Hello,

We run training workshops for apprentices in the plastics trade. We want an automated assembly cell with two bowl feeders that makes saleable parts and also serves as a lesson. We would order ten a year. It should be a middle-priced machine, not a showpiece.

The work is a moulded sleeve and its cap. The sleeve is 20 mm across and 12 mm high, with a further 6 mm of neck 16 mm across and a 10 mm bore, and weighs 3 g. The cap is 20 mm across, 8 mm high and weighs 1 g. Pressing it home takes up to 1,000 N. Every assembly must be checked for cap height, leaks at 2 bar and looks, and good ones need a mark. Good parts and rejects go into separate boxes of our usual kind, 400 x 300 x 150 mm.

We need 450 assemblies an hour, with parts topped up no more often than every two hours. The main handling device must be rated for 2 kg, as later classes will fit other tools.

Each workshop has a dry floor space of 4.0 x 3.6 m, with 2.4 m of headroom, and the floor takes 2,300 kg. There is a 400 V three-phase outlet of 16 A, of which the cell may use 2.5 kW, and air at 6 bar.

Apprentices will stand all round it, so they must see the work but not reach moving parts (ISO 13857), and doors must stay locked until everything has stopped. They will also program it, so a wrong move at full speed must not wreck the machine. They will strip and rebuild every mechanism, with wearing parts bought from catalogues. A teacher has to be heard beside it, so please keep the noise down.

Regards,
Head of workshops

# The design

**Eight seconds, and who spends them**

450 an hour is one assembly every 8 s. In that time a sleeve and a cap must be sorted, joined, gauged, leak-tested, marked, looked at and boxed.

One robot arm could carry everything. A transfer (travel, dip, grip, lift, travel, dip, release, lift) takes 3.1 to 3.3 s. Two fit in the cycle. A third, for the cap, brings it to about 9.5 s. So the arm only loads sleeves and takes finished assemblies away, and an indexing dial works in parallel. My sequence adds up to 6.7 s.

The dial has eight nests: load, check, one idle, place cap, check cap, press, gauge, unload. The press cylinder is 148 mm wide, and on a 250 mm radius the nests stand 191 mm apart, which leaves room for it. Leak test, marker and camera would make eleven stations, so a twelve-stop dial. At the same spacing that is about 810 mm across instead of 570. I put them and an unloader along a belt-driven shuttle instead, which tests the last assembly while the dial makes the next.

The dial, nests and output plate come to about 0.85 kg m². A 45° step in 0.9 s needs under 5 N m, and the bought cam gearbox gives 130. The dial is aluminium, faced on both sides to 19 mm, with its nest bores made in one clamping.

**Sorting**

Each bowl stands on its own legs under a clear hood, which keeps most of the shaking off the table and some of the noise in. The spring packs lean 25° at 140 mm radius. At the track, 228 mm out, the throw is atan(tan 25° x 140/228) = 16°, on a track that climbs 2°. I estimate resonance at 54 to 59 Hz. The controller covers 30 to 140 Hz, and the first bowl must be tuned.

Beside its neck an upright sleeve is 12 mm high and an inverted one 18 mm, so a laser that switches at 15 mm can fire an air jet at the wrong ones. For caps it looks for the floor of an inverted one.

Linear feeders carry the parts through the guard. I bolt their counter masses solidly to the deck, because on rubber the long rails would pitch. The price is some vibration in the table.

The hoppers hold 14 and 11 litres. A sleeve fills about 5 cm³. If they pile 60% solid, 14 litres is 1,700 sleeves, or 3.2 h at the 6.7 s cycle.

**Pressing and testing**

A 50 mm cylinder at 6 bar gives 1,178 N. On an unsupported dial that would be a tilting moment of 295 N m, so a steel anvil stands 0.1 mm under the dial, on a peel shim. Anvil and cylinder share one C-shaped aluminium frame. Its upright is 65 x 50 mm and 125 mm from the ram, and bends at 1,178 x 125 / 35,200 = 4 MPa. The same frame carries the gauge, leak test and marker.

At 2 bar the test air pushes up with 63 N on 20 mm. The cylinder has 120 N, so even with 15 N for a sprung pin there is margin. The pin holds the 4 g assembly in its nest while the seal is drawn off.

**An arm that can be taken apart**

A complete bought arm would do the job, but apprentices couldn't open it freely. I machine the links from aluminium 6061-T6 round catalogue motors, strain wave reducers, belts and a ball screw spline. The links are 325 and 275 mm long. The farthest place, the shuttle, is 568 mm from the shoulder.

- **Shoulder.** The longest swing is 163° in 0.8 s, which takes 18 rad/s² at a top speed of 375°/s. With 2 kg at full reach I estimate 3.6 kg m², so 65 N m. The 400 W motor and 80:1 reducer give 76 N m, 178 at peak.
- **Elbow.** Carried along by that swing it peaks near 40 N m by estimate. It has 38 continuous and 96 at peak.
- **Lift.** 2.9 kg moving 56 mm in 0.3 s needs 36 N, and spinning up nut, pulleys and rotor about 30 N more by estimate. It has 120.
- **Roll.** A centred 2 kg disc 100 mm across needs 0.9 N m to reach 2,000°/s in 0.1 s. It has 4.

The reducers' crossed roller bearings carry the links. Each nut on the quill has its own angular contact bearings.

**When an apprentice gets it wrong**

Safely limited zones in the controller keep the arm off stations and guard. If they fail, the shoulder arrives with ½ x 3.6 x 6.54² = 77 J, and its drive adds 178 N m x 0.167 rad = 30 J. A plain spring buffer of 25 mm stroke would peak at 8.6 kN and throw the arm back. A hydraulic absorber, 80% efficient, holds 5.4 kN and is good for 147 J. One stands at each end of travel, 150 mm from the axis. The 20 mm hardened pin that meets it bends at 5,400 x 25 / 785 = 170 MPa. The 800 N m on the base goes through dowels. The worst is a 6 mm dowel under the arm's foot: without friction it would see (800/0.15 + 5,400/2)/28.3 = 284 MPa, more than the 250 I allow. So the four M8 there must grip too: 4 x 17 kN x 0.15 x 0.106 m = 1,080 N m.

**Table, guard and making ten a year**

Ten a year pays for drilling jigs but no moulds or castings. That settles the families:

- The frame is 80 x 80 x 4 mm steel tube, sawn, drilled, welded and powder coated. Rivet nuts give it threads where the wall is too thin to tap.
- The deck is 20 mm steel, laser cut. Dial, stations, tracks and arm all stand on its front plate, so the seam can't shift them. That plate is too large for us to mill, so dial gearbox, stations and arm are aligned, bolted, then reamed and dowelled in place.
- The guard is 40 mm slotted aluminium profile with 6 mm polycarbonate, roof included.
- Hoppers, shelves and supports are folded sheet, with inside bends of one thickness.
- Arm links are milled in two clampings. In the motor adapter both registers are bored in one, so motor and reducer share an axis.
- The two arm covers are curved and few, so they are sintered from nylon.

All eight guard doors have locks. A stop brakes the drives, cuts torque and vents the air 0.5 s later, and only then releases the doors. The hood doors so far have magnetic catches only. A bowl moves only about a millimetre each way, but the brief asks for locks all the same.

**Lines, assembly and service**

Cables and hoses cross under the deck in two trays and rise through rubber grommets. The arm's lines go over in an arched conduit, and the gripper's run down the 14 mm bore of the quill.

Frame and deck come first, then dial, stations, test line and arm, then guard, feeders and cabinet. The arm's foot must be bolted down before the motor adapter goes on, because its ears cover the rear screws. The lift and roll motors each slide on a plate of their own to tension their belts.

**Check against the brief**

Eight changes are still missing from the model, and I won't release it without them: the camera's look before the mark, views of the part's other faces, a gripper mount that gives way, locks on the hood doors, a baffle in the good-parts chute, rod locks on the vertical air slides, stronger stops for the elbow and catalogue leaf springs for the feeders.

- **450 an hour:** 537 by the sequence, to be tested. The leak test is the doubt: the head stays down for only 0.5 s. The spare 1.3 s can go there. A reject, which the shuttle brings back to the arm, costs about 3 s more.
- **Two hours between refills:** met by estimate, 3.2 h. The good-parts box fills from a corner, as the chute stands about 90 and 115 mm off its centre, so it will need levelling or changing sooner.
- **Pressing, 1,000 N:** not shown yet. At a full 6 bar the cylinder gives 1,178 N, which leaves 15% for friction and pressure drop in the lines. The load cell must read 1,000 N at the ram, or a larger cylinder has to be worked in.
- **Height, leak, looks, mark, separate boxes:** all provided except a full look. The camera sees only the top of the cap, so the sides and underside need views of their own before the mark, whose places have to be worked out. Which faces matter to you? Also, my sequence marks a part before the camera looks at it, so one that fails on looks is already marked. Sending the shuttle to the camera first adds no travel and should be programmed. Test limits are to be set with master parts.
- **2 kg:** met by the arm's drives. The fitted fingers suit parts of a few grams, so heavier work needs new ones, and near 2 kg a stronger gripper.
- **Floor space:** met with the doors shut, 3.61 x 3.20 m over handles and buttons. Missed with doors open: the left ones make it about 4.4 m long, and the hood doors 4.1 x 3.7 m, so those sides need free gangways. Does each workshop have them? **Height:** met, 2.18 m to the top of the signal tower.
- **2,300 kg:** about 2,000 by estimate, to be weighed.
- **400 V, 16 A, 2.5 kW:** 2.5 kW estimated, with no slack, so not shown to be enough. It is to be measured, and if the cell draws more, the PLC must keep the large loads from peaking together.
- **Locked until stopped:** met for the motor drives by the stop sequence at the eight guard doors, with run-down times to be tested. Missed for the six vertical air slides, which have no rod locks and may still sink once the air is vented. The 16 mm cylinders may have to grow to take one, so their sizes and seats have to be worked out again. Missed too at the two hood doors. The guard's locks must go on them, which also keeps hands off a running bowl; clearing one will then stop the cell. The hood's quarter-round posts have no slot for a lock's nuts, so its seat has to be worked out.
- **No reach to moving parts:** missed. Behind the hood doors a running bowl can be touched. The good-parts chute is 146 x 96 mm inside, and from its mouth the conveyor's lower drum is only about half a metre away. ISO 13857 asks for 850 mm. It needs a baffle, whose shape has to be worked out: on a plain grid, assemblies could come to stand where the bars cross. The reject tube, 38 mm clear, lets no hand in. Other openings are to be probed.
- **Wrong moves:** met at the shoulder by estimate, 107 J of 147, as long as the screws of the arm's foot are tight. Missed at the elbow: about 16 J against buffers good for 17 by estimate, which is enough only if its drive is cut. At 96 N m the drive uses up the spare 1 J within 0.6°, so the elbow needs stronger buffers or absorbers, sized with the drive still pushing. They may cost it some swing. A wrong dip onto a nest, or a swing with the quill down in one, isn't cushioned and may bend a finger or the quill. The gripper needs a mount that gives way upwards and sideways, to be worked out and then tested. The apprentices' program alone mustn't keep the dial from turning while a tool is down in a nest. So a locked block in the PLC, which they can't change, starts the dial only when press, gauge, placer and quill are up, and lets them down only when it stands still. It guards the shuttle in the same way: that starts only when leak test, marker and unloader are up and the quill isn't down in its nest, and they come down on it only when it stands still.
- **Strip and rebuild:** met for the arm and stations. The cam gearbox and reducers are replaced as units. Wearing parts from catalogues: missed for parts such as the feeders' leaf springs, the bowls' lining and the gripper's fingers, which we make. The springs should become a feeder maker's catalogue size, with seats and tuning worked out again. Would you take relined bowls and new fingers from us as spare parts, and the gearboxes as closed units?
- **Noise:** to be measured.
- **Cost:** not costed. Making the arm is the first item to look at.

design.py (build123d, millimetres) builds the pieces and their assembly, and ends with product, the parts list, where each made piece names the folder of its shop programs. Part 1 of 7:

FILE: design.py
"""Rotary assembly cell: guarded table, eight-nest dial, SCARA arm, three air stations, test line, outfeed conveyor and two bowl feeders."""

import functools
import math
from collections import defaultdict, namedtuple
from itertools import product as pairs

from build123d import *


def polar(radius, degrees, z=0):
    return Vector(radius * math.cos(math.radians(degrees)), radius * math.sin(math.radians(degrees)), z)


def circle_of(count, diameter, z=0, first=0):
    return [polar(diameter / 2, first + 360 * k / count, z) for k in range(count)]


def grid(xs, ys, zs):
    return [Vector(p) for p in pairs(*(v if isinstance(v, (tuple, list)) else (v,) for v in (xs, ys, zs)))]


def both(half, middle=0):
    return middle - half, middle + half


def symmetric(half):
    """The polygon of which half lists the right side, from the bottom up."""
    return [*half, *((-u, v) for u, v in half[::-1])]


def carried(place, point):
    return (place * Pos(Vector(point))).position


# ---- Standards ----
X, Y, Z = Vector(1, 0, 0), Vector(0, 1, 0), Vector(0, 0, 1)
PITCH = {3: 0.5, 4: 0.7, 5: 0.8, 6: 1, 8: 1.25, 10: 1.5, 12: 1.75, 16: 2}  # ISO 261 coarse
CORE = {3: 2.5, 4: 3.3, 5: 4.2, 6: 5, 8: 6.8, 10: 8.5, 12: 10.2, 16: 14}  # tap drills
CLEAR = {3: 3.4, 4: 4.5, 5: 5.5, 6: 6.6, 8: 9, 10: 11, 12: 13.5}  # ISO 273 medium
SINK = {3: 6.5, 4: 8, 5: 10, 6: 11, 8: 15, 10: 18}  # DIN 974 counterbores
CAP_HEAD = {3: (5.5, 2.5), 4: (7, 3), 5: (8.5, 4), 6: (10, 5), 8: (13, 6), 10: (16, 8)}  # ISO 4762: head, key
BUTTON_HEAD = {4: (7.6, 2.2, 2.5), 5: (9.5, 2.75, 3), 6: (10.5, 3.3, 4), 8: (14, 4.4, 5)}  # ISO 7380: head, height, key
NUT = {6: (10, 5.2), 16: (24, 14.8)}  # ISO 4032: flats, height
RIVET_NUT = {4: (6, 9, 1), 5: (7, 10, 1.4), 6: (9, 12, 3.2), 8: (11, 14, 4.8)}  # hole, length when set, grams
WASHER_T = 1.6  # ISO 7093, M6 and M8
GROMMET_WALL = 2
EDGE_BREAK = 0.3  # ISO 13715, on cut edges that a hand meets
DOWEL_L, REAM_RUN_OUT = {3: 8, 4: 16, 6: 30, 8: 30}, 3  # ISO 2338

STEEL, STAINLESS, ALLOY, EXTRUDED, SPRING, CLEAR_SHEET = "mild steel S235", "stainless steel 304", "aluminium 6061-T6", "aluminium 6063-T6", "spring steel", "PC"
WHITE, CREAM, GREY, DARK, BLACK = "#e8e9e6 paint", "#dcdccd paint", "#c4c8cc paint", "#33373b paint", "black plastic"
ANODISED, BRUSHED, ZINC = "aluminium", "stainless steel", "zinc steel"

# ---- Table ----
WIDTH, DEPTH = 1900, 1900
WING_Y, WING_X, SLANT_Y, REAR_X = 480, 2495, 1200, 2860
OUTLINE = [Vector(p) for p in ((0, 0), (WIDTH, 0), (WIDTH, WING_Y), (WING_X, WING_Y), (REAR_X, SLANT_Y), (REAR_X, DEPTH), (0, DEPTH))]
HEADINGS = [math.degrees(math.atan2((b - a).Y, (b - a).X)) for a, b in zip(OUTLINE, OUTLINE[1:] + OUTLINE[:1])]
FRONT, RIGHT, WING, SLANT, END, BACK, LEFT = range(7)  # the sides of the table, anticlockwise
TUBE, TUBE_WALL = 80, 4
FRAME_TOP, LOW_RAIL_Z, LEG_END = 870, 200, 110
TOP_RAIL_Z, LOW_RAIL_TOP = FRAME_TOP - TUBE / 2, LOW_RAIL_Z + TUBE / 2
SHELF_RAIL_X, MIDDLE_X, MIDDLE_Y, WING_LEG_X = 740, 1440, 1080, 2730  # axes of the inner tubes
NEAR, FAR = TUBE / 2, DEPTH - TUBE / 2
FOOT_PLATE_T, FOOT_D, FOOT_STUD, FOOT_H = 20, 80, 16, 130
VENT = 5  # lets the air out of a tube while it is welded
DECK_T = 20
DECK = FRAME_TOP + DECK_T
DECK_INSET = 42
DECK_SEAM = 1400  # indexer, stations, tracks and arm all stand on the front plate
DECK_SCREWS = (grid((200, 1000, 1700), (60, DEPTH - 60), DECK) + grid((200, 1200, 1560, 2500), MIDDLE_Y, DECK) + grid(2300, (WING_Y + 60, DEPTH - 60), DECK)
               + grid((60, REAR_X - 60), both(40, DECK_SEAM), DECK))

# ---- Guard: profile 40 x 40 with 8 mm slots ----
PROFILE, SLOT, LIP, SLOT_WIDE, SLOT_DEEP = 40, 8.2, 4.3, 20, 12.25
KEY_HOLE = 7  # lets the hex key reach a screw whose head lies in the slot
SILL_SINK, BEAM_SINK = 16, 13  # counterbores
ROOF = 1900
GUARD_H = ROOF - FRAME_TOP
OPENING_H = GUARD_H - 2 * PROFILE
PANE_T, PANE_GRIP, ROOF_HOLE = 6, 10, 8  # the gasket fills the slot round the edge of a pane, and lets it grow with the heat
GASKET_GRIP, GASKET_SHOWS, GASKET_SQUEEZE = 12.2, 6, 0.4
DOOR_H, DOOR_GAP = OPENING_H - 10, 3
NARROW_DOOR, SMALL_DOOR, FRONT_DOOR, WIDE_DOOR = 390, 505, 670, 905
BAYS = {  # side, start along it, clear width
    "Front door": (FRONT, 40, 1185), "Narrow": (FRONT, 1265, 150), "Track": (FRONT, 1455, 405), "Right door": (RIGHT, 40, 400), "Wing door": (WING, 40, 515),
    "Slant": (SLANT, 76, 672), "End": (END, 40, 620), "Back": (BACK, 40, 920), "Back door": (BACK, 1000, 1820), "Left door": (LEFT, 40, 1820)}
DOORS = [  # bay, name, size, width, and the side of its hinges that it lies on
    ("Left door", "left far door", "Wide", WIDE_DOOR, 1), ("Left door", "left near door", "Wide", WIDE_DOOR, -1),
    ("Front door", "front left door", "Front", FRONT_DOOR, 1), ("Front door", "front right door", "Small", SMALL_DOOR, -1),
    ("Right door", "right door", "Narrow", NARROW_DOOR, -1), ("Wing door", "wing door", "Small", SMALL_DOOR, 1),
    ("Back door", "back right door", "Wide", WIDE_DOOR, 1), ("Back door", "back left door", "Wide", WIDE_DOOR, -1)]
SLANT_RAIL_Z = 1140  # the second track passes under this rail
HINGE_Z, HINGE_H, HINGE_OUT, HINGE_T, KNUCKLE = (215, 785), 80, 8, 6, 14  # heights above the door's lower edge
HINGE_PITCH = PROFILE + DOOR_GAP
SWING = {  # each door opens until it all but meets the frame or a neighbour
    "front left door": 170, "front right door": 80, "right door": 85, "wing door": 85, "back right door": 170, "back left door": 170, "left far door": 170, "left near door": 170,
    "first hood door": 170, "second hood door": 170, "near cabinet door": 140, "far cabinet door": 170}
HANDLE_Z, HANDLE_PITCH, HANDLE_OUT = 275, 180, 58
SWITCH_FROM_EDGE, STOP_FROM_EDGE, LOCK_W, LOCK_Z, LOCK_SCREWS = 110, 175, 90, (12, 38), grid(both(28), 0, 0)  # LOCK_Z: how far its body lies behind the door
LOCK_DROP = (GUARD_H - DOOR_H) / 2  # from the head's slot to the door's
STRAP_T, STRAP_H, STRAP_LEG, STRAP_SCREW = 4, 36, 82, 68
PLATED = {"Narrow": Y, "Track": Y, "End": -Y, "Back door": -Y}  # no key reaches the first post of these bays: a plate on this face joins it
ROOF_INSET, ROOF_BEAM_X = 8, 950
ROOF_SCREWS = grid((200, 800, 1100, 1700), (PROFILE / 2, DEPTH - PROFILE / 2), ROOF) + grid((2000, 2400), WING_Y + PROFILE / 2, ROOF) + grid((2000, 2700), DEPTH - PROFILE / 2, ROOF)
TOWER_AT, TOWER_D, TOWER_POLE, TOWER_TIER = Vector(80, DEPTH - PROFILE / 2, ROOF + PANE_T), 56, 80, 52
TOWER_SCREWS = grid(both(22), 0, 0)
STOP_BOX, STOP_DEEP = (76, 84), 58
STOP_SCREWS = [Vector(-28, -26, 0), Vector(28, 26, 0)]

# ---- Under the table ----
PLATE_T = 3
VALVE_PLATE = (10, MIDDLE_X + 30), (280, FRAME_TOP - TUBE - 2)
VALVE_PLATE_SCREWS = grid((NEAR, MIDDLE_X), TUBE, (340, 730))
BUS_WAY, HOSE_WAY, LEAD_WAY = Vector(290, 745), Vector(845, 490), Vector(1150, 540)  # through the valve plate
TERMINAL_AT, TERMINAL_SIZE = Vector(390, 660), (700, 150, 34)
TERMINAL_SCREWS = grid((10, TERMINAL_SIZE[0] - 10), both(62), 0)
VALVES, VALVE_PITCH, FIRST_VALVE = 10, 28, 88
IO_MODULES, IO_PITCH, FIRST_IO = 5, 45, 478
AIR_UNIT_AT, AIR_UNIT_SCREWS = Vector(130, 445), grid((12, 238), 0, 0)
SHELF_SIZE, SHELF_LIP = (680, 640), 28
SHELVES = [Vector(x, y, LOW_RAIL_TOP) for x, y in ((390, 420), (390, 1190))]
SHELF_SCREWS = grid(both(328), both(298), 0)
BIN_SIZE, GOOD_BIN_AT, REJECT_BIN_AT = (300, 400, 150), (225, 518), (240, 1190)  # both slide out at the left side
CONTROLLER_AT, CONTROLLER_SIZE, CONTROLLER_SCREWS = Vector(180, 224, LOW_RAIL_TOP + PLATE_T), (350, 180, 380), grid(both(90), 0, 0)
TERMINAL_BOX_AT, TERMINAL_BOX_SCREWS = Vector(NEAR, 1120, FRAME_TOP - TUBE), grid(0, both(165), 0)
RACK_TUBE, RACK_WALL, RACK_W, RACK_H, RACK_SHELF_Z = 25, 3, 440, 325, -135
RACK_AT, RACK_SCREWS = Vector(2230, WING_Y + 20, FRAME_TOP - TUBE), grid(both(140), 0, 0)
PUMP_SCREWS = grid(both(100, 20), 110, 0)

# ---- Control cabinet ----
CABINET_AT, CABINET_SIZE, PLINTH_H = Vector(3380, 1820), (1200, 500, 2000), 100  # the middle of its door face
CABINET_FRAME, CABINET_WALL, CABINET_HINGE_Z = 40, 1.5, (400, 1800)
CABINET_DOOR = CABINET_SIZE[0] / 2 - CABINET_FRAME - DOOR_GAP - 2, CABINET_SIZE[2] - 2 * CABINET_FRAME - 10, 20
PANEL_SIZE, PANEL_Y, PANEL_SCREWS = (1040, 1700), 470, grid(both(490), (330, 1870), 0)
DIN_RAIL_L, DIN_RAIL_Z = 860, (1700, 1400, 600)
SWITCH_X, SWITCH_W = 380, 54  # the main switch is worked from outside, through the far wall
HANDLE_AT, HANDLE_SCREWS = Vector(CABINET_SIZE[0] / 2, PANEL_Y - 50, DIN_RAIL_Z[0]), [Vector(-24, -24), Vector(24, 24)]
DIN_ROWS = ({"Contactor": [-380, -320], "Power supply": [-160], "DC protector": [-80], "Circuit breaker": [-20, 40, 100, 160, 220], "Main switch": [SWITCH_X]},
            {"PLC": [-240], "Safety controller": [0]}, {"Terminal strip": [0]})
INVERTER_AT, FEED_CONTROLLER_AT = grid((-380, -260), 1050, 0), grid((0, 260), 1050, 0)
DRIVE_SCREWS = grid(0, both(100), 0)
DUCT_L, DUCT_W, DUCT_WALL, DUCT_PITCH, DUCT_SCREWS = 820, 60, 2, 20, grid(both(390), 0, 0)
DUCT_Z, DUCT_UPRIGHT = (1580, 1280, 880, 690), Vector(468, 1140)  # under each row of devices, over the terminals, and down the side
DUCTS = [*(Pos(0, z) for z in DUCT_Z), Pos(DUCT_UPRIGHT) * Rot(0, 0, 90)]

# ---- Feeders: y points to the cell, and hand is the side of x on which the hopper stands ----
FEEDERS = {"first": (Pos(1560, -360), 1), "second": (Pos(3140, 780) * Rot(0, 0, 90), -1)}
STAND_X, STAND_Y, STAND_TOP, STAND_TUBE, STAND_WALL, STAND_LOW_Z = 345, 315, 645, 60, 3, 215  # half sizes in plan
FEED_DECK_T = 20
FEED_DECK = STAND_TOP + FEED_DECK_T
HOOD_X, HOOD_Y, HOOD_EAVE = STAND_X - PROFILE, STAND_Y - PROFILE, 1275  # inside
HOOD_SLOT, HOOD_GRIP, HOOD_DOOR_T, HOOD_DOOR_GAP, STRIKE_T = 6.4, 11.7, 8, 5, 1.5
HOOD_HINGE_Z, HOOD_HANDLE_Z = (860, 1155), 1005
HOOD_SILL_SCREWS, DAMPER_W, DAMPER_Z = 150, 16, (770, 1190)
BOWL_OFFSET, BOWL_R, BOWL_WALL, BOWL_H, BOWL_FLOOR_T = 40, 240, 2, 150, 6
BOWL_Z, TRACK_Z, TRACK_STEP = 930, 1055, 0.5  # underside of the bowl; the level at which parts are picked; they step down at both hand-overs
SPIRAL_TOP = TRACK_Z + 2 * TRACK_STEP - BOWL_Z
SPIRAL_W, SPIRAL_T, SPIRAL_TURNS, SPIRAL_NOTCH = 24, 3, 2.5, 24  # the spiral rises out of a notch in the floor, so many degrees long
SPIRAL_PITCH = (SPIRAL_TOP - BOWL_FLOOR_T) / SPIRAL_TURNS
SPIRAL_R = BOWL_R - BOWL_WALL - SPIRAL_W / 2 - 0.2
SLEEVE_D, SLEEVE_H, NECK_D, NECK_H, CAP_H = 20, 12, 16, 6, 8  # the work
SLEEVE_BORE, WORK_LEAD = 10, 0.6  # neck and cap have a chamfer each
NECK_RIM, SHOULDER_RIM = (SLEEVE_BORE + NECK_D) / 4, (NECK_D + SLEEVE_D) / 4  # the middle radii of the sleeve's two upper faces
TRACK_R = BOWL_R - BOWL_WALL - SLEEVE_D / 2  # the parts slide along the wall
SPIRAL_SLOPE = math.degrees(math.atan(SPIRAL_PITCH / (2 * math.pi * TRACK_R)))
SELECTOR_AT, SELECTOR_GAP = -60, 0.8  # the wiper lies parallel to the track, so far over an upright part
JET_ANGLE, NOZZLE_D, NOZZLE_L = -12, 4, 12  # this jet blows off what stands upside down
BOOSTERS, BOOSTER_AIM = (150, 175), 20  # two steady jets blow along the outlet's groove, and help the parts over to the rail
OUTLET_L, OUTLET_W, NOTCH_LEAD, OUTLET_NOTCH = 199, 30, 0.2, 30  # the notch in degrees
GROOVE_W, GROOVE_DEEP, TRACK_FLOOR = 21, 8, 6
POCKET_W, MOUTH_W, MOUTH_L = 20.3, 24, 2  # the groove of the escapement; the flared mouths of rail and escapement
BAND_R, BAND_H, BAND_GAP = BOWL_R + 0.2, 70, (-2, 34)  # the rim band leaves these degrees free for the outlet
PAN_R, PAN_SPAN, PAN_Z = 266, (190, 320), (36, 80)  # the return pan outside the wall catches what bounces over the rim
PAN_WINDOW = (PAN_SPAN[1] - 10, PAN_SPAN[1] - 1), (PAN_Z[0] + BOWL_WALL, 66)  # degrees and heights: it leads back onto the lowest turn
WIPER_AT, WIPER_W, WIPER_DROP, WIPER_T, TOOL_BLOCK = 215, 50, 20, 1.5, (45, 40, 15)  # the rim wiper knocks down heaps ahead of the selector
WIPER_SCREWS = grid(BAND_R + PLATE_T + TOOL_BLOCK[2] / 2, both(11), 0)
CONE_R, CONE_RIM, CONE_H = 140, 8, 26
BOWL_SCREWS = circle_of(6, 320, first=30)
BUFFER_D, BUFFER_H, BUFFERS = 50, 30, circle_of(3, 350, first=90)
BASE_D, BASE_T, CROSS_D, CROSS_T = 400, 50, 380, 20
BASE_TOP, CROSS_Z = BUFFER_H + BASE_T, BOWL_Z - FEED_DECK - CROSS_T  # above the feeder's deck
PACK_LEAN, BOWL_SWING, PACK_R, PACKS = 25, 0.2, 140, (0, 120, 240)  # the lean gives a throw of 16 degrees at the track, which climbs by 2
LEAF_W, LEAF_T, SHIM_T, CLAMP_T, CLAMP_H = 50, 2.5, 0.5, 10, 28  # two leaves a pack tune the bowl to about 55 Hz
SEAT_L, SEAT_BOLT, LEAF_BOLT = 62, 46, 13
SEAT_H, SEAT_ROW = (50, 30), (34, 15)  # lower and upper seat: height, and how far the leaves' screws lie from its foot
MAGNET_GAP, ARMATURE_T, JACK = 1, 15, 3
MAGNET_PULL, MAGNET_PUSH, ARMATURE_SCREWS = grid(both(62), 0, 0), grid(0, both(52), 0), grid(both(30), 0, 0)
COVER_R, COVER_T, COVER_Z = BASE_D / 2 + 0.1, 1.5, (BUFFER_H + 5, CROSS_Z - 8)
SKIRT_T, SKIRT_Z = 3, (CROSS_Z - 50, CROSS_Z + 10)
COVER_JOINT, COVER_BOLTS = both(0.5, 90), (86, 94, 210, 330)  # degrees: the cover is a band that its screws draw round the base
BRACKET_TUBE, BRACKET_Z, BRACKET_TOP, BRACKET_T, BRACKET_PLATE = (80, 40), 615, 955, 10, (196, 96)
DOSER_X, DOSER_SIZE, DOSER_SCREWS = 450, (180, 70, 130), grid(both(30), 0, 0)
BRACKET_POSTS = both(70, DOSER_X)
Hopper = namedtuple("Hopper", "y spout front heel tip width depth")  # its middle line; x of spout, front wall, end of the floor and end of the rim; width of the rim
HOPPERS = {"Large": Hopper(-160, 10, 349, 590, 770, 330, 180), "Small": Hopper(-110, 130, 230, 620, 670, 250, 150)}  # 14 and 11 litres
HOPPER_T, HOPPER_FLOOR, HOPPER_BAND, SPOUT_H = 1.5, 80, 18, 60  # the outlet is four parts wide and three high
HOPPER_SOLE, HOPPER_SCREWS = ((-95, 135), 70, 4), grid(both(50), both(18), 0)  # spreads the drive's force over the floor
HOPPER_Z = BRACKET_TOP + DOSER_SIZE[2] + HOPPER_SOLE[2] + HOPPER_T  # the top of the floor
APRON_T, APRON_HANGS, HOPPER_ROOM = 2, 25, 8  # HOPPER_ROOM: from its inside to the pane that it passes
AIR_PLATE_Z, AIR_PLATE_SCREWS = (250, 582), grid(both(STAND_Y - STAND_TUBE / 2), (300, 530), 0)
AIR_PLATE_WAYS = grid(0, (420, 560), 0)
JETS_AT, JET_VALVES_AT, AIR_BLOCK_SCREWS = Vector(-120, 470), Vector(130, 510), grid(both(105), 0, 0)
BOARD_BOX_AT, BOARD_BOX, BOARD_BOX_SCREWS = Vector(0, 350), (130, 100, 40), grid(both(73), 0, 0)
BOARD_SIZE, BOARD_T, BOARD_Z, BOARD_SCREWS = (90, 64), 1.6, 9, grid(both(40), both(27), 0)
LID_SCREWS = [Vector(-57, -42), Vector(57, 42)]
HANGERS, HANGER, HANGER_L = grid((-255, 15), both(228), 0), 20, 290
FEEDER_SHELF, SHELF_SCREEN = (324, 490), 260  # its outer edge is folded up as a screen that shuts that side of the stand
TRAY_BIN = (150, 220, 95)
LEVEL_POST, LEVEL_WAY, JET_WAY, MAGNET_WAY = Vector(-190, 190), Vector(-222, 190), Vector(225, -85), Vector(0, -100)  # from the middle of the bowl
# The sorting sensor looks down beside the sleeve's neck, on the side away from the wall: an upright sleeve is 12 high there and an inverted one 18, so it switches at 15.
# It looks at the middle of a cap, and switches from 1 to 3 above the track, where only the floor of an inverted cap lies.
SORT_EYE, SORT_HEADING = {1: polar(TRACK_R - SHOULDER_RIM, JET_ANGLE), -1: polar(TRACK_R, JET_ANGLE)}, 180  # for each hand; the way its arm points

# ---- Dial and stations: heights are above the deck ----
FIRST_LANE, SECOND_LANE = (carried(place, (TRACK_R - BOWL_OFFSET, OUTLET_L, DECK)) for place, _ in FEEDERS.values())  # where the parts leave the bowls
FIRST_PICK, DIAL_AT = Vector(FIRST_LANE.X, 400, DECK), Vector(1815, SECOND_LANE.Y, DECK)
DIAL_D, DIAL_T, DIAL_BORE, NESTS, NEST_R = 570, 19, 80, 8, 250  # the dial is faced on both sides from plate of 20
INDEXER, INDEXER_H, INDEXER_FOOT, OUTPUT_D, OUTPUT_TOP, RING_D = 300, 88, 22, 250, 120, 220
FOLLOWER_CIRCLE, FOLLOWER_D, CAM_Y, CAM_Z, CAM_D, CAM_ROOT, CAM_LEAD, CAM_SHAFT = 168, 22, -80, 39, 64, 36, 65, 20
INDEXER_SCREWS, INDEXER_DOWELS = grid(both(112), both(135), 0), grid(both(138), 40, 0)
DIAL_SCREWS, DIAL_DOWELS = circle_of(4, 223, first=45), circle_of(2, 223)
WORM_BOX_L, WORM_SCREWS = 70, grid(INDEXER / 2, both(34, CAM_Y), both(24, CAM_Z))
WORM_HUB_X, SWITCH_CAM_X = (INDEXER / 2 + WORM_BOX_L + x for x in (6, 18))  # a set screw holds each on the keyed shaft
WORM_BOX_Y, MOTOR_WAY = (CAM_Y - 70, CAM_Y + 46), ((INDEXER / 2 - 6, INDEXER / 2 + 124), (CAM_Y - 106, CAM_Y + 52))  # the motor hangs through the deck
CAM_GUARD_LAP, CAM_GUARD_SCREWS = 22, grid(MOTOR_WAY[0][1] + 12, (CAM_Y - 90, CAM_Y + 10), 0)
CAM_POST, CAM_SENSOR_Y = Vector(SWITCH_CAM_X, CAM_Y + 42, PLATE_T), CAM_Y + 52  # the sensor lies level, 2 from the lobe, with its plug in the open
NEST_D, NEST_H, NEST_FLOOR, NEST_PILOT, NEST_BORE, NEST_SCREWS = 56, 22, 14, 16, 8, grid(0, both(19.5), 0)
LEAD_IN, NEST_LEAD = math.tan(math.radians(20)), 4  # the cones of the nests and the ram
DIAL_TOP = OUTPUT_TOP + DIAL_T
LOAD, CHECK, PLACE, PRESS, GAUGE, UNLOAD = 225, 270, 0, 90, 135, 180  # the stations round the dial
CYLINDERS = {  # bore, stroke, width, thickness, length, guide rod, yoke, half the pitch of the fixing screws
    "Traverse": (25, 150, 100, 46, 190, 14, 12, 18), "Lift": (16, 40, 64, 30, 80, 8, 10, 13), "Press": (50, 40, 148, 64, 90, 20, 16, 33),
    "Hoist": (16, 150, 64, 30, 190, 8, 10, 13)}
CYLINDER_ROWS, YOKE_GAP = both(25), 2
CAP_TOP = TRACK_Z - DECK + CAP_H  # on the track, and pressed home in a nest
MARKER_TRIP = 10  # the marker's tip is pushed in so far before its hammer falls
REACH = {"press": 37, "gauge": 35, "placer lift": 38, "leak test": 38, "marker": 38 - MARKER_TRIP, "unloader lift": 148}  # each tool meets the cap before its stroke ends
SHIM_H, ANVIL_GAP = 1, 0.1
FRAME_T, FRAME_BACK, FRAME_THROAT, FRAME_NOSE, FRAME_Z = 50, 110, 45, -60, (105, 270, 390)  # anvil arm, underside and top of the head
FRAME_SCREWS, HEAD_Z, PRESS_PLATE_T = grid((20, 80), 0, 0), 326, 15
PRESS_R = NEST_R + CYLINDERS["Press"][3] / 2 + PRESS_PLATE_T
GAUGE_R = NEST_R + CYLINDERS["Lift"][3] / 2
STATIONS, FRAME_DOWELS = ((PRESS, PRESS_R), (GAUGE, GAUGE_R)), grid((-25, 50), 0, 0)
LOAD_CELL_H, CUP_H, RAM_SINK, RAM_D, RAM_SKIRT = 26, 50, 12, 26, 3
RAM_H = HEAD_Z - CYLINDERS["Press"][4] / 2 - YOKE_GAP - CYLINDERS["Press"][6] - LOAD_CELL_H - REACH["press"] - CAP_TOP
PROBE_H = HEAD_Z - CYLINDERS["Lift"][4] / 2 - YOKE_GAP - CYLINDERS["Lift"][6] - REACH["gauge"] - CAP_TOP
ANVIL_H = OUTPUT_TOP - ANVIL_GAP - SHIM_H - FRAME_Z[0]
PLACER_PLATE_T, COLUMN, COLUMN_OVER = 12, (80, 40), 52  # a column ends so far over the axis of its cylinder
SECOND_PICK = DIAL_AT + X * (NEST_R + CYLINDERS["Traverse"][1])
SENSOR_REACH, SENSOR_POST_D, SENSOR_BAR = 90, 20, 22
SENSOR_POSTS = {"Short": 52, "Middle": 250, "Tall": 490}
VACUUM_VALVE_AT, VACUUM_VALVE_SCREWS = Vector(2410, 1320, DECK), grid(0, both(42), 0)

# ---- Linear tracks: x is the way of the parts, the origin lies on the deck under the place where they are picked ----
HEAD_L, HEAD_T, TRACK_GAP, OUTLET_GAP = 60, 20, 1, 3  # vibrating sections stand apart: the rail swings by 0.25 each way, the bowl's outlet by 0.85
TRACKS = {name: (Pos(pick) * Rot(0, 0, heading), round((pick - lane).length) - HEAD_L - TRACK_GAP - OUTLET_GAP, drive_x, sensor_x)  # place, length of the rail, drive, sensor
          for name, pick, lane, heading, drive_x, sensor_x in (("First", FIRST_PICK, FIRST_LANE, 90, -230, -300), ("Second", SECOND_PICK, SECOND_LANE, 180, -305, -265))}
TRACK_W, TRACK_H, RAIL_SCREWS = 44, TRACK_Z - DECK, grid(both(50, -12), both(16.5), 0)
WINDOW_Z, FIRST_CROSSING = both(22, TRACK_Z + 6 - FRAME_TOP - PROFILE), FIRST_PICK.X - BAYS["Track"][1]  # where the tracks pass the panes of the guard
SECOND_CROSSING = round((SECOND_PICK.Y - WING_Y) / math.cos(math.radians(90 - HEADINGS[SLANT])) - PROFILE / 2 / math.tan(math.radians(HEADINGS[SLANT])) - BAYS["Slant"][1])
LINEAR_LEAN, LINEAR_L, LINEAR_W, MASS_Z, CARRIER_T, LINEAR_LEAF_T = 15, 170, 50, (35, 85), 25, 2
LINEAR_FOOT, LINEAR_FOOT_AT, LINEAR_FOOT_SINK = (260, 40), X * -120, 12
LINEAR_FOOT_SCREWS, MASS_SCREWS = grid(both(118, 10), 0, 0), grid(both(50, 10), 0, 0)
LINEAR_SPACER_T = 1
GATES, GATE_Y, GATE_Z, GATE_STROKE = (-SLEEVE_D, -2 * SLEEVE_D), 24, 1, 10  # their pins clamp the second and third part while the first is picked
GATE_PIN, HEAD_POSTS, HEAD_POST_D = Vector(-5, GATE_Y, 3), [Vector(-35, 0), Vector(6, 50, GATE_Z)], 30  # two posts keep the head from swivelling

# ---- Conveyor: x runs up the belt from the lower drum ----
SLOPE = 22
CONVEYOR = Pos(215, 405, 980) * Rot(0, -SLOPE, 0)
DRUMS_APART, DRUM_D, BELT_W, BELT_T, SIDE_GAP, SIDE_T, SIDE_Z = 470, 50, 136, 2, 72, 12, (-30, 40)
BEARING_6001, IDLER_BORE, AXLE_D = (12, 28, 8), 22, 16  # the bearing: bore, outside, width
BEARING_SEAT, JOURNAL = BEARING_6001[1] - 0.02, BEARING_6001[0] + 0.01  # N7, m5
BED, BED_SCREWS = (40, DRUMS_APART - 40, 10), (110, DRUMS_APART - 110)
SIDE_OUT = SIDE_GAP + SIDE_T
SUPPORT_T, SUPPORT_FOOT, SUPPORT_TOP, SUPPORT_ROW, LEDGE = 2, 34, 21.5, 13, 34  # the near support stands out from the conveyor by its folded ledge
SUPPORTS = {  # side, how far its inner face stands from the belt's middle, x on the deck, its screws along the conveyor
    "Near": (-1, SIDE_OUT + LEDGE, (150, 485), (60, 250)), "Upper": (-1, SIDE_OUT, (490, 665), (330, 430)), "Far": (1, SIDE_OUT, (290, 560), (140, 330))}
HOOD_START, HOOD_Z, HOOD_SCREWS = -105, (22, 134), grid((40, 390), 0, 31)
HOOD_KNEE, HOOD_LEVEL, HOOD_NOSE, HOOD_SLIT = 403, 152, 20, (80, 32)  # where the cover levels off, and for how far; the unloader's cup comes in by the slit
COUNTER_AT, COUNTER_SIZE, COUNTER_SCREWS, COUNTER_EYE = Vector(432, 0, 52), (70, 14, 28), grid(both(26), 0, 4), Vector(-14, 0, -8)
GEAR_SCREWS, GEAR_BOX = grid(both(21, DRUMS_APART), 0, both(21)), (32, 60, 30)  # half its height; how far it reaches down and up the belt
CHUTE, CHUTE_L, CHUTE_SCREWS = (150, 100, 2), 430, grid(0, both(92), 0)
GOOD_CHUTE_AT = Vector(136, CONVEYOR.position.Y, DECK)

# ---- Test line: a shuttle takes each assembly from the arm past leak test, marker and camera to the unloader; x is its way, from under the unloader ----
DROP_AT = carried(CONVEYOR, (DRUMS_APART - 12, 0, DRUM_D / 2))  # where the unloader lets go; its switches let the hoist go down only over the shuttle
SHUTTLE = Pos(round(DROP_AT.X) + CYLINDERS["Traverse"][1], DROP_AT.Y, DECK) * Rot(0, 0, 90)
HALTS = {"unload": 0, "load": 275, "leak test": 455, "marker": 595, "camera": 775}
SHUTTLE_TRAVEL, EMPTY_CHECK = (-10, 790), 155  # a sensor sees that the nest comes back empty
AXIS_Y, AXIS_W, AXIS_Z, AXIS_END, AXIS_FEET, CARRIAGE_L = -70, 40, (55, 95), 40, (70, 730), 80  # the nest rides as high as those of the dial
AXIS_SCREWS, CARRIAGE_SCREWS = grid(AXIS_FEET, both(30, AXIS_Y), 0), grid(both(25), both(13, AXIS_Y), 0)
SHUTTLE_MOTOR_AT, SHUTTLE_MOTOR = Vector(SHUTTLE_TRAVEL[1] + (CARRIAGE_L + AXIS_END) / 2, AXIS_Y - AXIS_W / 2, 80), (60, 150)
TOOL_Z = HEAD_Z - CYLINDERS["Lift"][4] / 2 - YOKE_GAP - CYLINDERS["Lift"][6]  # the yoke of a station's cylinder, drawn back
SEAL_D, SEAL_LAP = 36, 11  # the seal head reaches so far down over cap and sleeve
SEAL_L = TOOL_Z - REACH["leak test"] - CAP_TOP + SEAL_LAP
HOLD_D, HOLD_L, HOLD_COLLAR, HOLD_PROUD, HOLD_STROKE, HOLD_PLAY = 12, 28, (16, 3), 1, 14, 0.1  # the hold-down pin in the seal head
VALVE_BOX, VALVE_BOX_SCREWS = ((-172, -62), both(45), (-95, 0)), grid((-155, -115), both(22), 0)  # on the back of the unloader's plate, whose x points down
VALVE_BOX_GLAND, UNLOADER_CONDUIT = Vector(VALVE_BOX[0][0], -22, -22), 20
MASTERS_AT, MASTERS, MASTER_POSTS = Vector(1330, 880, DECK), grid((-80, 0, 80), 0, 0), grid(both(40), 0, 0)  # a good, a leaky and a short part prove the tests each shift

# ---- Air units and boxes on the deck: each faces the front doors ----
UNIT_FOOT = 6
DECK_UNITS = {  # place, and the screws of its foot
    "regulator": (Vector(462, 135, DECK), grid(both(36), 0, 0)), "filter": (Vector(638, 185, DECK), grid(0, both(50), 0)),
    "receiver": (Vector(895, 195, DECK), grid(both(132), both(25), 0)), "tester": (Vector(640, 1315, DECK), grid(both(130), 0, 0))}
REGULATOR, FILTER, SHUT_OFF_AT, TESTER = (50, 50, 52), (52, 52, 225), Vector(48, 0, 85), (240, 130, 115)
RECEIVER_D, RECEIVER_L, RECEIVER_DOME, RECEIVER_WALL, RECEIVER_Z = 240, 210, 55, 2.5, 155
RECEIVER_PORTS, SWITCH_SEAT, GAUGE_SEAT = grid(-RECEIVER_D / 2, both(25), RECEIVER_Z), Vector(-30, -RECEIVER_L / 2 + 2, RECEIVER_Z + 82), Vector(0, -RECEIVER_L / 2 - 14, RECEIVER_Z)
UNIT_STANDS = {"island": Vector(1110, 1200, DECK), "field box": Vector(1170, 280, DECK)}
UNIT_STAND, UNIT_Z = (130, 45, 220), 195
UNIT_SCREWS, UNIT_STAND_FEET = grid(both(50), 0, UNIT_Z), grid(both(45), 28, 0)
ISLAND, ISLAND_VALVES, FIELD_BOX = (220, 70, 60), grid((-75, -35, 5), -35, 0), (130, 40, 56)

# ---- SCARA arm ----
ARM_AT, INNER_L, OUTER_L = Vector(1330, 540, DECK), 325, 275
ARM_FACES, SHOULDER_POSE, ELBOW_POSE = 90, 10, -120
SHOULDER_RANGE, ELBOW_RANGE, STROKE, ROLL_RANGE = 130, 150, 200, 360  # the arm's own; safely limited zones (ISO 10218-1, 5.12.3) keep it off the guard, the stations and its own base
REJECT_AT = 925, 880
REJECT_PLACE = Pos(*REJECT_AT, FRAME_TOP) * Rot(0, 0, 160)  # x points to the reject bin
REJECT_D, REJECT_WALL, REJECT_RISE, REJECT_DROP = 42.4, 2, 150, 16  # 38 clear lets no hand in (ISO 13857); above and below the deck's underside
REJECT_BEND, REJECT_BEND_R, REJECT_RUN = 60, 90, 680
REJECT_FLANGE, REJECT_SCREWS = (90, 6), grid(both(35), both(35), 0)
PEDESTAL, PEDESTAL_H, PEDESTAL_SCREWS = 190, 38, grid(both(48), both(48), 0)  # a solid block, faced on both sides from plate of 40
PEDESTAL_PLACE = Pos(ARM_AT) * Rot(0, 0, ARM_FACES)
PEDESTAL_DOWELS, ARM_FOOT_DOWELS = grid(both(75), 0, 0), grid(0, both(75), 0)
ARM_FOOT_T, ARM_FOOT_SCREWS = 15, grid(both(75), both(75), 0)  # four M8 on a 150 square
BASE_COLUMN, BASE_BORE, BASE_H, ADAPTER_T = 120, 84, 160, 12
BASE_SCREWS, LEAD_HOLE_Z = circle_of(4, 102, first=45), 22
BASE_DOWELS, ADAPTER_DOWELS, ADAPTER_DOWEL_IN = circle_of(2, 102, first=90), circle_of(4, 102), 19  # they take the torque of the end stops; the upper ones sit deep, to clear the reducer
JUNCTION_X, JUNCTION_SIZE, JUNCTION_SCREWS = -113, (102, 90, 120), grid(both(30, -113), 0, 0)
REDUCERS = {  # flange, nose, length, circle of the flange's screws, output face, circle and size of its screws, cup
    25: (107, 86, 52, 96, 67, 42, 8, 63), 20: (93, 72, 45, 82, 54, 32, 6, 51)}
REDUCER_FLANGE, RATIO = 18, 80
SPIGOTS, SPIGOT_H, SHAFT_END, HUB_FLOOR = {25: 80, 20: 56}, 3, 18, 3  # each reducer is centred on its motor by a spigot; the wave generator seats on the end of the shaft
SPIGOT_SEAT, SPIGOT_PLAY = SPIGOT_H + 0.5, 0.02
SERVOS = {  # square, length, pilot, screw circle and size, shaft, its length, nose
    "Shoulder": (60, 124, 50, 70, 5, 14, 30, 3), "Elbow": (60, 96, 50, 70, 5, 14, 30, 3), "Lift": (40, 118, 30, 46, 4, 8, 25, 2.5), "Roll": (40, 128, 30, 46, 4, 10, 48, 26)}
INNER_R, INNER_H, INNER_RECESS, INNER_FLANGE, INNER_WEB, INNER_WALL = (54, 48), 50, 2, 16, 8, 6
INNER_POCKETS, REGISTER_PLAY = ((78, 134), (166, 222)), 0.04
OUTER_R, OUTER_WEB, OUTER_FLOOR, OUTER_STEP, RIM_R = 60, 4, 12, 42, (47, 57)
STOP_R, STOP_D, STOP_H, STOP_STUD, STOP_STUD_L = 82, 40, 40, 12, 16  # the elbow's stops meet about 2 degrees past its range
SHOULDER_STOP_R, SHOULDER_STOP = 150, 137  # the stop pin at the middle of a shock absorber's stroke; it meets the rod about 2 degrees past the range
STOP_PIN_D, STOP_PIN_L, STOP_PIN_IN, STOP_PIN_TIGHT = 20, 80, 40, 0.03
ABSORBER_D, ABSORBER_L, ABSORBER_ROD, ABSORBER_STROKE, ABSORBER_NUT, ABSORBER_JOULES = 27, 99, 8, 25, (36, 6), 147
ABSORBER_FOOT, ABSORBER_FOOT_R, ABSORBER_Z, ABSORBER_NOSE = (32, 64, 46), 5, 27, 20  # its axis lies above the foot's sole, and its nose before the foot's middle
ABSORBER_SCREWS, ABSORBER_SEAT, ABSORBER_PLAY = grid(0, both(22), 0), 2, 0.2
ABSORBER_PLACES = [Rot(0, 0, side * SHOULDER_STOP) * Pos(SHOULDER_STOP_R, side * (STOP_PIN_D / 2 + ABSORBER_STROKE / 2 + ABSORBER_NOSE), ADAPTER_T - ABSORBER_SEAT) * Rot(0, 0, side * 90)
                   for side in (-1, 1)]
EAR_RIM, EAR_R = 6, 10  # round each absorber's seat
BELT_CENTRES, MOTOR_Y = 112, 24  # belts of 375 and 390
MOTOR_X = OUTER_L - math.sqrt(BELT_CENTRES ** 2 - MOTOR_Y ** 2)
TEETH, BELT_Z = {"Lift": (24, 36), "Roll": (16, 48)}, {"Lift": (40, 54), "Roll": (16, 36)}  # 5 mm pitch
DECK_Z, MOTOR_PLATE_T, PULLEY_WAY = 56, 8, 43
SLIDE_SIZE, SLIDE_T, SLIDE_SCREWS, BELT_TAKE_UP = (78, 46), 5, grid(both(30), both(14), 0), 2.5  # each motor slides on its own plate to tension its belt
PLATE_SCREWS = grid(125, both(52), 0) + [X * OUTER_L + polar(52, a) for a in both(45)]
PLATE_DOWELS = grid(220, both(52), 0)  # keep the ball nut in line with the spline nut
QUILL_D, QUILL_BORE, QUILL_LEAD, QUILL_END = 20, 14, 20, -50
SPLINE_NUT_Z, BALL_NUT_Z, SPLINE_RACE_D, BALL_RACE_D, COLLAR_D, COLLAR_H = (-16, 16), (54, 102), 56, 48, 36, 12
COVER_SEAM, COVER_WALL, COVER_SCREWS = 112, 2.8, grid((20, 85, 150, 240), 0, 49)
COVER_ROWS = [(96, -60, 335, 60), (112, -56, 335, 60), (128, -38, 334, 59), (144, -6, 330, 58), (160, 32, 322, 57), (176, 70, 307, 56), (192, 104, 278, 55), (204, 130, 240, 51)]  # height, from, to, half width
CONDUIT_X, CONDUIT_D, USER_X, GLAND_X = 70, 24, 130, -14  # USER_X: where the gripper's lines leave the cover
GRIPPER_SIZE, JAW_H, JAW_OPEN, JAW_STROKE, FINGER_L = (64, 28, 45), 10, 13.5, 4, 45
FINGER_W, PAD, PAD_H, VEE_ANGLE, VEE_DEEP, VEE_ROOT, VEE_L = 14, 2, 12, 120, 3.5, 3.5, 16  # a vee in each finger's pad centres the part
GRIP_TRAVEL = JAW_OPEN - PAD + VEE_DEEP - SLEEVE_D / 2 / math.sin(math.radians(VEE_ANGLE / 2))

# ---- Ways for cables and hoses ----
NARROW_WAY, WIDE_WAY, WIDEST_WAY, ARCH_Z = 24, 44, 64, 1570
BUNDLE_WAYS = {name: Vector(at) for name, at in {
    "arm": (1330, 285), "press": (1960, 1350), "gauge": (1512, 1170), "placer traverse": (2351, 1160), "placer lift": (2140, 1250),
    "First gates": (1615, 377), "Second gates": (2238, 830), "vacuum": (2300, 1320), "guard": (112, 1788),
    "island": (1110, 1160), "field box": (1170, 248), "unloader": (990, 342), "unloader traverse": (745, 295), "test air": (545, 205), "tester": (560, 1190)}.items()}
POWER, SIGNAL, BUS, HOSE, DARK_HOSE, CLEAR_HOSE = "#8a8d90 rubber", "#2a2c2e rubber", "#7fbf4d rubber", "#3a6fd0 plastic", "black plastic", "#d8d8d0 plastic"
EARTH = "#b5c23a rubber"
TRUNK_Y, TRUNK_PITCH, TRUNK_Z, RISER_X = 1448, 17, (172, 781), 2800  # the cables from the cabinet
CABLE_TRAY, CABLE_TRAY_Z, BRANCH_Z = (400, 60, 1), FRAME_TOP - HANGER_L, 725  # width, height, sheet; lines rise out of a tray to their branches
CABLE_TRAYS = {  # place, length, and where its hangers stand along it and across it
    "Trunk": (Pos(245, 1615, CABLE_TRAY_Z), 2500, ((175, 1055, 2225), both(182))), "Hose": (Pos(1000, 260, CABLE_TRAY_Z) * Rot(0, 0, 90), 1120, ((35, 1085), both(80)))}


# ======== The list of pieces ========
PIECES, MAKERS, HOLES, NUT_SEATS = {}, {}, defaultdict(list), defaultdict(list)
in_work = []


def listed(name, entry):
    """Enters a piece in the list, and keeps the holes that its function bores under its name."""
    def enter(function):
        @functools.cache
        @functools.wraps(function)
        def make():
            in_work.append(name)
            HOLES[name].clear()
            shape = function()
            in_work.pop()
            return shape
        make.piece, PIECES[name], MAKERS[name] = name, entry, make
        return make
    return enter


def made(name, material, finish, **more):
    return listed(name, {"folder": name.lower().replace(" ", "_"), "material": material, "finish": finish, **more})


def bought(name, sold_as, finish, grams, material="steel", **more):
    return listed(name, {"bought": sold_as, "finish": finish, "grams": grams, "material": material, **more})


# ======== Features, used inside BuildPart ========
CUT = Mode.SUBTRACT


def facing(point, way=Z, across=None):
    """The place at point whose z axis is way and whose x axis is across."""
    way = Vector(way).normalized()
    across = Vector(across) if across is not None else X if abs(way.X) < 0.9 else Y
    return Plane(Vector(point), x_dir=across - way * way.dot(across), z_dir=way).location


def block(x, y, z, r=0, mode=Mode.ADD):
    """A block between the limits given, with upright edges of radius r."""
    with BuildSketch(Plane.XY.offset(min(z))) as plan:
        with Locations((sum(x) / 2, sum(y) / 2)):
            size = abs(x[1] - x[0]), abs(y[1] - y[0])
            RectangleRounded(*size, r) if r else Rectangle(*size)
    extrude(plan.sketch, amount=abs(z[1] - z[0]), mode=mode)


def prism(corners, span, plane=Plane.XY, r=0, mode=Mode.ADD):
    """A polygon drawn on plane and extruded over span along its normal."""
    with BuildSketch(plane.offset(min(span))) as outline:
        Polygon(*corners, align=None)
        if r:
            fillet(outline.vertices(), r)
    extrude(outline.sketch, amount=abs(span[1] - span[0]), dir=plane.z_dir, mode=mode)


def rods(d, starts, length, way=Z, mode=Mode.ADD):
    with Locations(*(facing(p, way) for p in starts)):
        Cylinder(d / 2, length, align=(Align.CENTER, Align.CENTER, Align.MIN), mode=mode)


def disc(d, z, mode=Mode.ADD):
    rods(d, [(0, 0, min(z))], abs(z[1] - z[0]), mode=mode)


def revolved(half_section, mode=Mode.ADD):
    """Turns a polygon of (radius, z) about the z axis."""
    with BuildSketch(Plane.XZ) as outline:
        Polygon(*half_section, align=None)
    revolve(outline.sketch, Axis.Z, mode=mode)


def hexagon(flats, z, mode=Mode.ADD):
    prism([tuple(polar(flats / math.sqrt(3), 60 * k))[:2] for k in range(6)], z, mode=mode)


def sink_holes(d, mouths, depth, way):
    rods(d, mouths, depth, -Vector(way), CUT)


def holes(d, mouths, depth, way=Z, kind="drill", blind=False):
    """Holes from the mouths given, in a face that looks along way."""
    if mouths:
        sink_holes(d, mouths, depth, way)
        HOLES[in_work[-1]] += [dict(kind=kind, d=d, at=Vector(p), way=Vector(way), depth=depth, blind=blind) for p in mouths]

def taps(size, mouths, depth, way=Z, blind=False):
    """Tapped holes; a blind one is drilled three pitches deeper than its thread."""
    holes(size, mouths, depth, way, "tap", blind)
    if blind:
        sink_holes(CORE[size], mouths, depth + 3 * PITCH[size], way)


def nut_holes(size, mouths, depth, way=Z):
    """Holes for rivet nuts, in a wall that is too thin to be tapped."""
    if mouths:
        holes(RIVET_NUT[size][0], mouths, depth, way)
        NUT_SEATS[in_work[-1]].append((size, mouths, way))


def screw_holes(size, mouths, depth, way=Z, sunk=0):
    """Clearance holes, counterbored if the head is sunk."""
    holes(CLEAR[size], mouths, depth, way)
    if sunk:
        holes(SINK[size], mouths, sunk, way, "sink", True)


def dowel_holes(d, mouths, through=0, way=Z, run_out=0):
    """Reamed through a plate, or blind for half a dowel; the drill goes deeper by run_out."""
    depth = through or DOWEL_L[d] / 2 + 2
    holes(d, mouths, depth, way, "ream", not through)
    if run_out:
        sink_holes(d - 0.2, mouths, depth + run_out, way)


def stud(size, root, length, way=Z):
    rods(size, [root], length, way)
    HOLES[in_work[-1]].append(dict(kind="stud", d=size, at=Vector(root), way=-Vector(way), depth=length, blind=False))


def folded(path, thickness, span, plane=Plane.YZ):
    """Sheet folded along path, which is its middle line, with an inside radius of one thickness."""
    with BuildSketch(plane.offset(min(span))) as section:
        with BuildLine():
            FilletPolyline(*path, radius=1.5 * thickness)
            offset(amount=thickness / 2, side=Side.BOTH, kind=Kind.INTERSECTION)
        make_face()
        for end, before in ((path[0], path[1]), (path[-1], path[-2])):
            with Locations(Location(end, math.degrees(math.atan2(end[1] - before[1], end[0] - before[0])))):
                Rectangle(thickness, 1.2 * thickness, align=(Align.MIN, Align.CENTER), mode=CUT)
    extrude(section.sketch, amount=abs(span[1] - span[0]), dir=plane.z_dir)


Bend = namedtuple("Bend", "parent child at axis onward away angle radius setback")


def clipped(corners, at, way):
    """The part of a polygon that lies beyond a point, along way."""
    kept = []
    for a, b in zip(corners, corners[1:] + corners[:1]):
        here, there = (a - at).dot(way), (b - at).dot(way)
        if here >= 0:
            kept.append(a)
        if here * there < 0:
            kept.append(a + (b - a) * (here / (here - there)))
    return kept


def fold_plan(panels, thickness, out):
    """The flats of a folded sheet, the side of each on which the metal lies, and its bends with their ends."""
    panels = [[Vector(q) for q in corners] for corners in panels]
    flats, sides, bends = list(panels), [Vector(out).normalized()], []
    for k, (a, b, *_) in enumerate(panels[1:], 1):
        j = next(j for j in range(k) if all(abs((q - panels[j][0]).dot(sides[j])) < 1e-6 for q in (a, b)))
        line = (b - a).normalized()
        back, away = ((v - line * v.dot(line)).normalized() for v in (sum(panels[i], Vector()) / len(panels[i]) - a for i in (j, k)))
        axis, angle, radius = away.cross(back).normalized(), away.get_angle(-back), thickness * (2 if away.dot(sides[j]) > 0 else 1)
        setback = radius * math.tan(math.radians(angle) / 2)
        flats[j], flats[k] = clipped(flats[j], a + back * setback, back), clipped(flats[k], a + away * setback, away)
        sides.append(sides[j].rotate(Axis((0, 0, 0), axis), angle))
        bends.append(Bend(j, k, a, axis, -back, away, angle, radius, setback))

    def ends(bend):
        edges = [[(q - bend.at).dot(bend.axis) for q in flats[i] if abs((q - bend.at).dot(way) - bend.setback) < 1e-6] for i, way in ((bend.parent, -bend.onward), (bend.child, bend.away))]
        return [bend.at - bend.onward * bend.setback + bend.axis * s for s in (max(map(min, edges)), min(map(max, edges)))]
    return flats, sides, [(bend, *ends(bend)) for bend in bends]


def flanged(panels, thickness, out):
    """Sheet with flanges, bent to an inside radius of one thickness. The panels are outlines on one of its faces, and the metal lies toward out from the first;
    each further one begins with the edge about which it is folded."""
    flats, sides, bends = fold_plan(panels, thickness, out)
    extrude(Face(Wire.make_polygon(flats[0])), amount=thickness, dir=sides[0])
    for bend, a, b in bends:
        through = sides[bend.parent] * thickness
        revolve(Face(Wire.make_polygon([a, b, b + through, a + through])), Axis(a + bend.axis.cross(bend.onward) * bend.radius, bend.axis), bend.angle)
        extrude(Face(Wire.make_polygon(flats[bend.child])), amount=thickness, dir=sides[bend.child])


def brushed(sheet, thickness, wanted=lambda middle: True):
    """Breaks the square edges along the outline of a sheet."""
    def square(edge):
        one, other = (face.normal_at(edge @ 0.5) for face in faces[edge])
        return abs(one.dot(other)) < 0.1

    faces = defaultdict(list)
    for face in sheet.faces():
        for edge in face.edges():
            faces[edge].append(face)
    chamfer([edge for edge in faces if edge.length > 2 * thickness and wanted(edge @ 0.5) and square(edge)], EDGE_BREAK)


def flat_bar(length, width, height, mitres=(0, 0)):
    """Bar along x, sawn at both ends; a positive mitre moves the upper edge of that end toward +x."""
    a, b = (height / 2 * math.tan(math.radians(m)) for m in mitres)
    prism([(-a, -height / 2), (length - b, -height / 2), (length + b, height / 2), (a, height / 2)], both(width / 2), Plane.XZ)


def keyed(d, z, key, mode=Mode.ADD):
    """A shaft with its key to DIN 6885, or the bore that takes it."""
    play = 0.1 if mode == CUT else 0
    disc(d, z, mode)
    block((0, d / 2 + 0.4 * key + play), both((key + play) / 2), z, mode=mode)


# ======== Standard fasteners ========
# Screws are of grade 8.8, and are set with medium thread lock unless they bear on polycarbonate.
def shank(size, length):
    tip = min(0.6, 0.12 * size)
    return [(0, -length), (size / 2 - tip, -length), (size / 2, tip - length), (size / 2, 0)]


def make_cap_screw(size, length):
    head, key = CAP_HEAD[size]
    with BuildPart() as p:
        revolved([*shank(size, length), (head / 2, 0), (head / 2, 0.9 * size), (head / 2 - 0.08 * size, size), (0, size)])
        hexagon(key, (0.45 * size, size), CUT)
    return p.part


def make_button_screw(size, length):
    head, height, key = BUTTON_HEAD[size]
    with BuildPart() as p:
        revolved([*shank(size, length), (head / 2, 0), (head / 2, 0.15 * height), (0.45 * head, 0.4 * height), (0.24 * head, height), (0, height)])
        hexagon(key, (0.4 * height, height), CUT)
    return p.part


def make_set_screw(size, length):
    with BuildPart() as p:
        revolved([*shank(size, length), (0, 0)])
        hexagon(size / 2, (-0.39 * length, 0), CUT)
    return p.part


def make_nut(size):
    flats, height = NUT[size]
    with BuildPart() as p:
        hexagon(flats, (0, height))
        disc(size, (0, height), CUT)
    return p.part


def make_dowel(d, length):
    with BuildPart() as p:
        disc(d, (0, length))
        chamfer(p.edges().filter_by(GeomType.CIRCLE), 0.1 * d)
    return p.part


def large_washer(size):
    with BuildPart() as p:
        disc(3 * size, (0, WASHER_T))
        disc(size + 0.4, (0, WASHER_T), CUT)
    return p.part


@bought("Washer M6", "large washer ISO 7093 for M6", ZINC, 2.8)
def make_washer_m6():
    return large_washer(6)


@bought("Washer M8", "large washer ISO 7093 for M8", ZINC, 5)
def make_washer_m8():
    return large_washer(8)


def rivet_nut(size):  # lies flush with z = 0; the bead that it throws up behind the wall isn't drawn
    hole, length, _ = RIVET_NUT[size]
    with BuildPart() as p:
        disc(hole + 0.02, (-length, 0))
        disc(size + 0.4, (1.25 * size - length, 0), CUT)
        taps(size, [Z * (1.25 * size - length)], 1.25 * size)
    return p.part


@bought("Rivet nut M4", "flush rivet nut M4, knurled", ZINC, RIVET_NUT[4][2])
def make_rivet_nut_m4():
    return rivet_nut(4)


@bought("Rivet nut M5", "flush rivet nut M5, knurled", ZINC, RIVET_NUT[5][2])
def make_rivet_nut_m5():
    return rivet_nut(5)


@bought("Rivet nut M6", "flush rivet nut M6, knurled", ZINC, RIVET_NUT[6][2])
def make_rivet_nut_m6():
    return rivet_nut(6)


@bought("Rivet nut M8", "flush rivet nut M8, knurled", ZINC, RIVET_NUT[8][2])
def make_rivet_nut_m8():
    return rivet_nut(8)


def grommet(clear):
    """Pressed into a cable way; its flange lies on z = 0."""
    bore, seat = clear / 2, clear / 2 + GROMMET_WALL + 0.15
    with BuildPart() as p:
        revolved([(bore, -5), (seat - 1, -5), (seat, -4), (seat, 0), (seat + 3, 0), (seat + 3, 2), (bore + 1, 2), (bore, 1)])
    return p.part


def cable_ways(clear, mouths, depth):
    if mouths:
        rods(clear + 2 * GROMMET_WALL, mouths, depth, -Z, CUT)


@bought("Grommet 24", "rubber grommet, 24 clear", "black rubber", 24 // 6, "rubber EPDM")
def make_grommet_24():
    return grommet(24)


@bought("Grommet 44", "rubber grommet, 44 clear", "black rubber", 44 // 6, "rubber EPDM")
def make_grommet_44():
    return grommet(44)


@bought("Grommet 64", "rubber grommet, 64 clear", "black rubber", 64 // 6, "rubber EPDM")
def make_grommet_64():
    return grommet(64)


# ======== Table frame ========
def tube(width, height, wall, length, mitres=(0, 0)):
    """Hollow section to EN 10219 along x; a positive mitre shortens the +y side."""
    with BuildSketch(Plane.YZ.offset(-width)) as section:
        RectangleRounded(width, height, 1.5 * wall)
        RectangleRounded(width - 2 * wall, height - 2 * wall, 0.5 * wall, mode=CUT)
    extrude(section.sketch, amount=length + 2 * width)
    split(bisect_by=Plane((0, 0, 0), z_dir=polar(1, -mitres[0])))
    split(bisect_by=Plane((length, 0, 0), z_dir=polar(-1, mitres[1])))
    holes(VENT, [(length / 2, 0, -height / 2)], wall, -Z)


def side(k, along=0, z=0):
    """The place on side k of the table, so far from its first corner; y points inward."""
    return Pos(OUTLINE[k]) * Rot(0, 0, HEADINGS[k]) * Pos(along, 0, z)


def ring(k):
    """Place, length and mitres of the top rail of side k."""
    mitres = [((HEADINGS[(j + 1) % 7] - HEADINGS[j] + 180) % 360 - 180) / 2 for j in (k - 1, k)]
    start, end = (TUBE / 2 * math.tan(math.radians(m)) for m in mitres)
    return side(k, start, TOP_RAIL_Z) * Pos(0, TUBE / 2), (OUTLINE[(k + 1) % 7] - OUTLINE[k]).length - start - end, mitres


def frame_tube(place, length, mitres=(0, 0)):
    """A tube of the table, with a hole for a rivet nut wherever a screw of the cell enters one of its faces."""
    with BuildPart() as p:
        tube(TUBE, TUBE, TUBE_WALL, length, mitres)
        for size, points in frame_threads():
            for way in (Z, -Z, Y, -Y):
                here = [q for q in (carried(place.inverse(), q) for q in points) if 0 < q.X < length and abs(q.dot(way) - TUBE / 2) < 0.01 and abs(q.dot(way.cross(X))) < TUBE / 2]
                nut_holes(size, here, TUBE_WALL, way)
    return p.part


def frame_threads():
    """Where the frame has a thread, by size."""
    return [(8, [q - Z * DECK_T for q in DECK_SCREWS]),
            (6, [carried(bay_place(bay), q) for bay in BAYS for q in sill_screws(bay)] + [at + q for at in SHELVES for q in SHELF_SCREWS]
             + VALVE_PLATE_SCREWS + [TERMINAL_BOX_AT + q for q in TERMINAL_BOX_SCREWS] + [RACK_AT + q for q in RACK_SCREWS]),
            (4, [carried(place, q) for place in stop_button_places() for q in STOP_SCREWS])]


def upright(x, y, z):
    return facing((x, y, z), -X, Z)


def along_y(x, y, z):
    return Pos(x, y, z) * Rot(0, 0, 90)


LEG_LENGTH = FRAME_TOP - TUBE - LEG_END
SLANT_LEAN = 90 - HEADINGS[SLANT]
CROSS_LENGTH = WING_X + (MIDDLE_Y - WING_Y) * math.tan(math.radians(SLANT_LEAN)) - TUBE / math.cos(math.radians(SLANT_LEAN)) - TUBE


@made("Front top rail", STEEL, WHITE)
def make_front_top_rail():
    return frame_tube(*ring(FRONT))


@made("Right top rail", STEEL, WHITE)
def make_right_top_rail():
    return frame_tube(*ring(RIGHT))


@made("Wing top rail", STEEL, WHITE)
def make_wing_top_rail():
    return frame_tube(*ring(WING))


@made("Slant top rail", STEEL, WHITE)
def make_slant_top_rail():
    return frame_tube(*ring(SLANT))


@made("End top rail", STEEL, WHITE)
def make_end_top_rail():
    return frame_tube(*ring(END))


@made("Back top rail", STEEL, WHITE)
def make_back_top_rail():
    return frame_tube(*ring(BACK))


@made("Left top rail", STEEL, WHITE)
def make_left_top_rail():
    return frame_tube(*ring(LEFT))


@made("Cross rail", STEEL, WHITE)
def make_cross_rail():  # carries the deck under the dial
    return frame_tube(Pos(TUBE, MIDDLE_Y, TOP_RAIL_Z), CROSS_LENGTH, (0, -SLANT_LEAN))


def plain_tube(length):
    with BuildPart() as p:
        tube(TUBE, TUBE, TUBE_WALL, length)
    return p.part


@made("Front joist", STEEL, WHITE)
def make_front_joist():
    return plain_tube(MIDDLE_Y - 1.5 * TUBE)


@made("Rear joist", STEEL, WHITE)
def make_rear_joist():  # also the low rail at the end of the wing
    return plain_tube(FAR - MIDDLE_Y - TUBE)


@made("Front leg", STEEL, WHITE)
def make_front_leg():
    return frame_tube(upright(NEAR, NEAR, LEG_END), LEG_LENGTH)


@made("Leg", STEEL, WHITE)
def make_leg():
    return plain_tube(LEG_LENGTH)


@made("Strut", STEEL, WHITE)
def make_strut():  # props the dial on the low rail
    return plain_tube(FRAME_TOP - TUBE - LOW_RAIL_TOP)
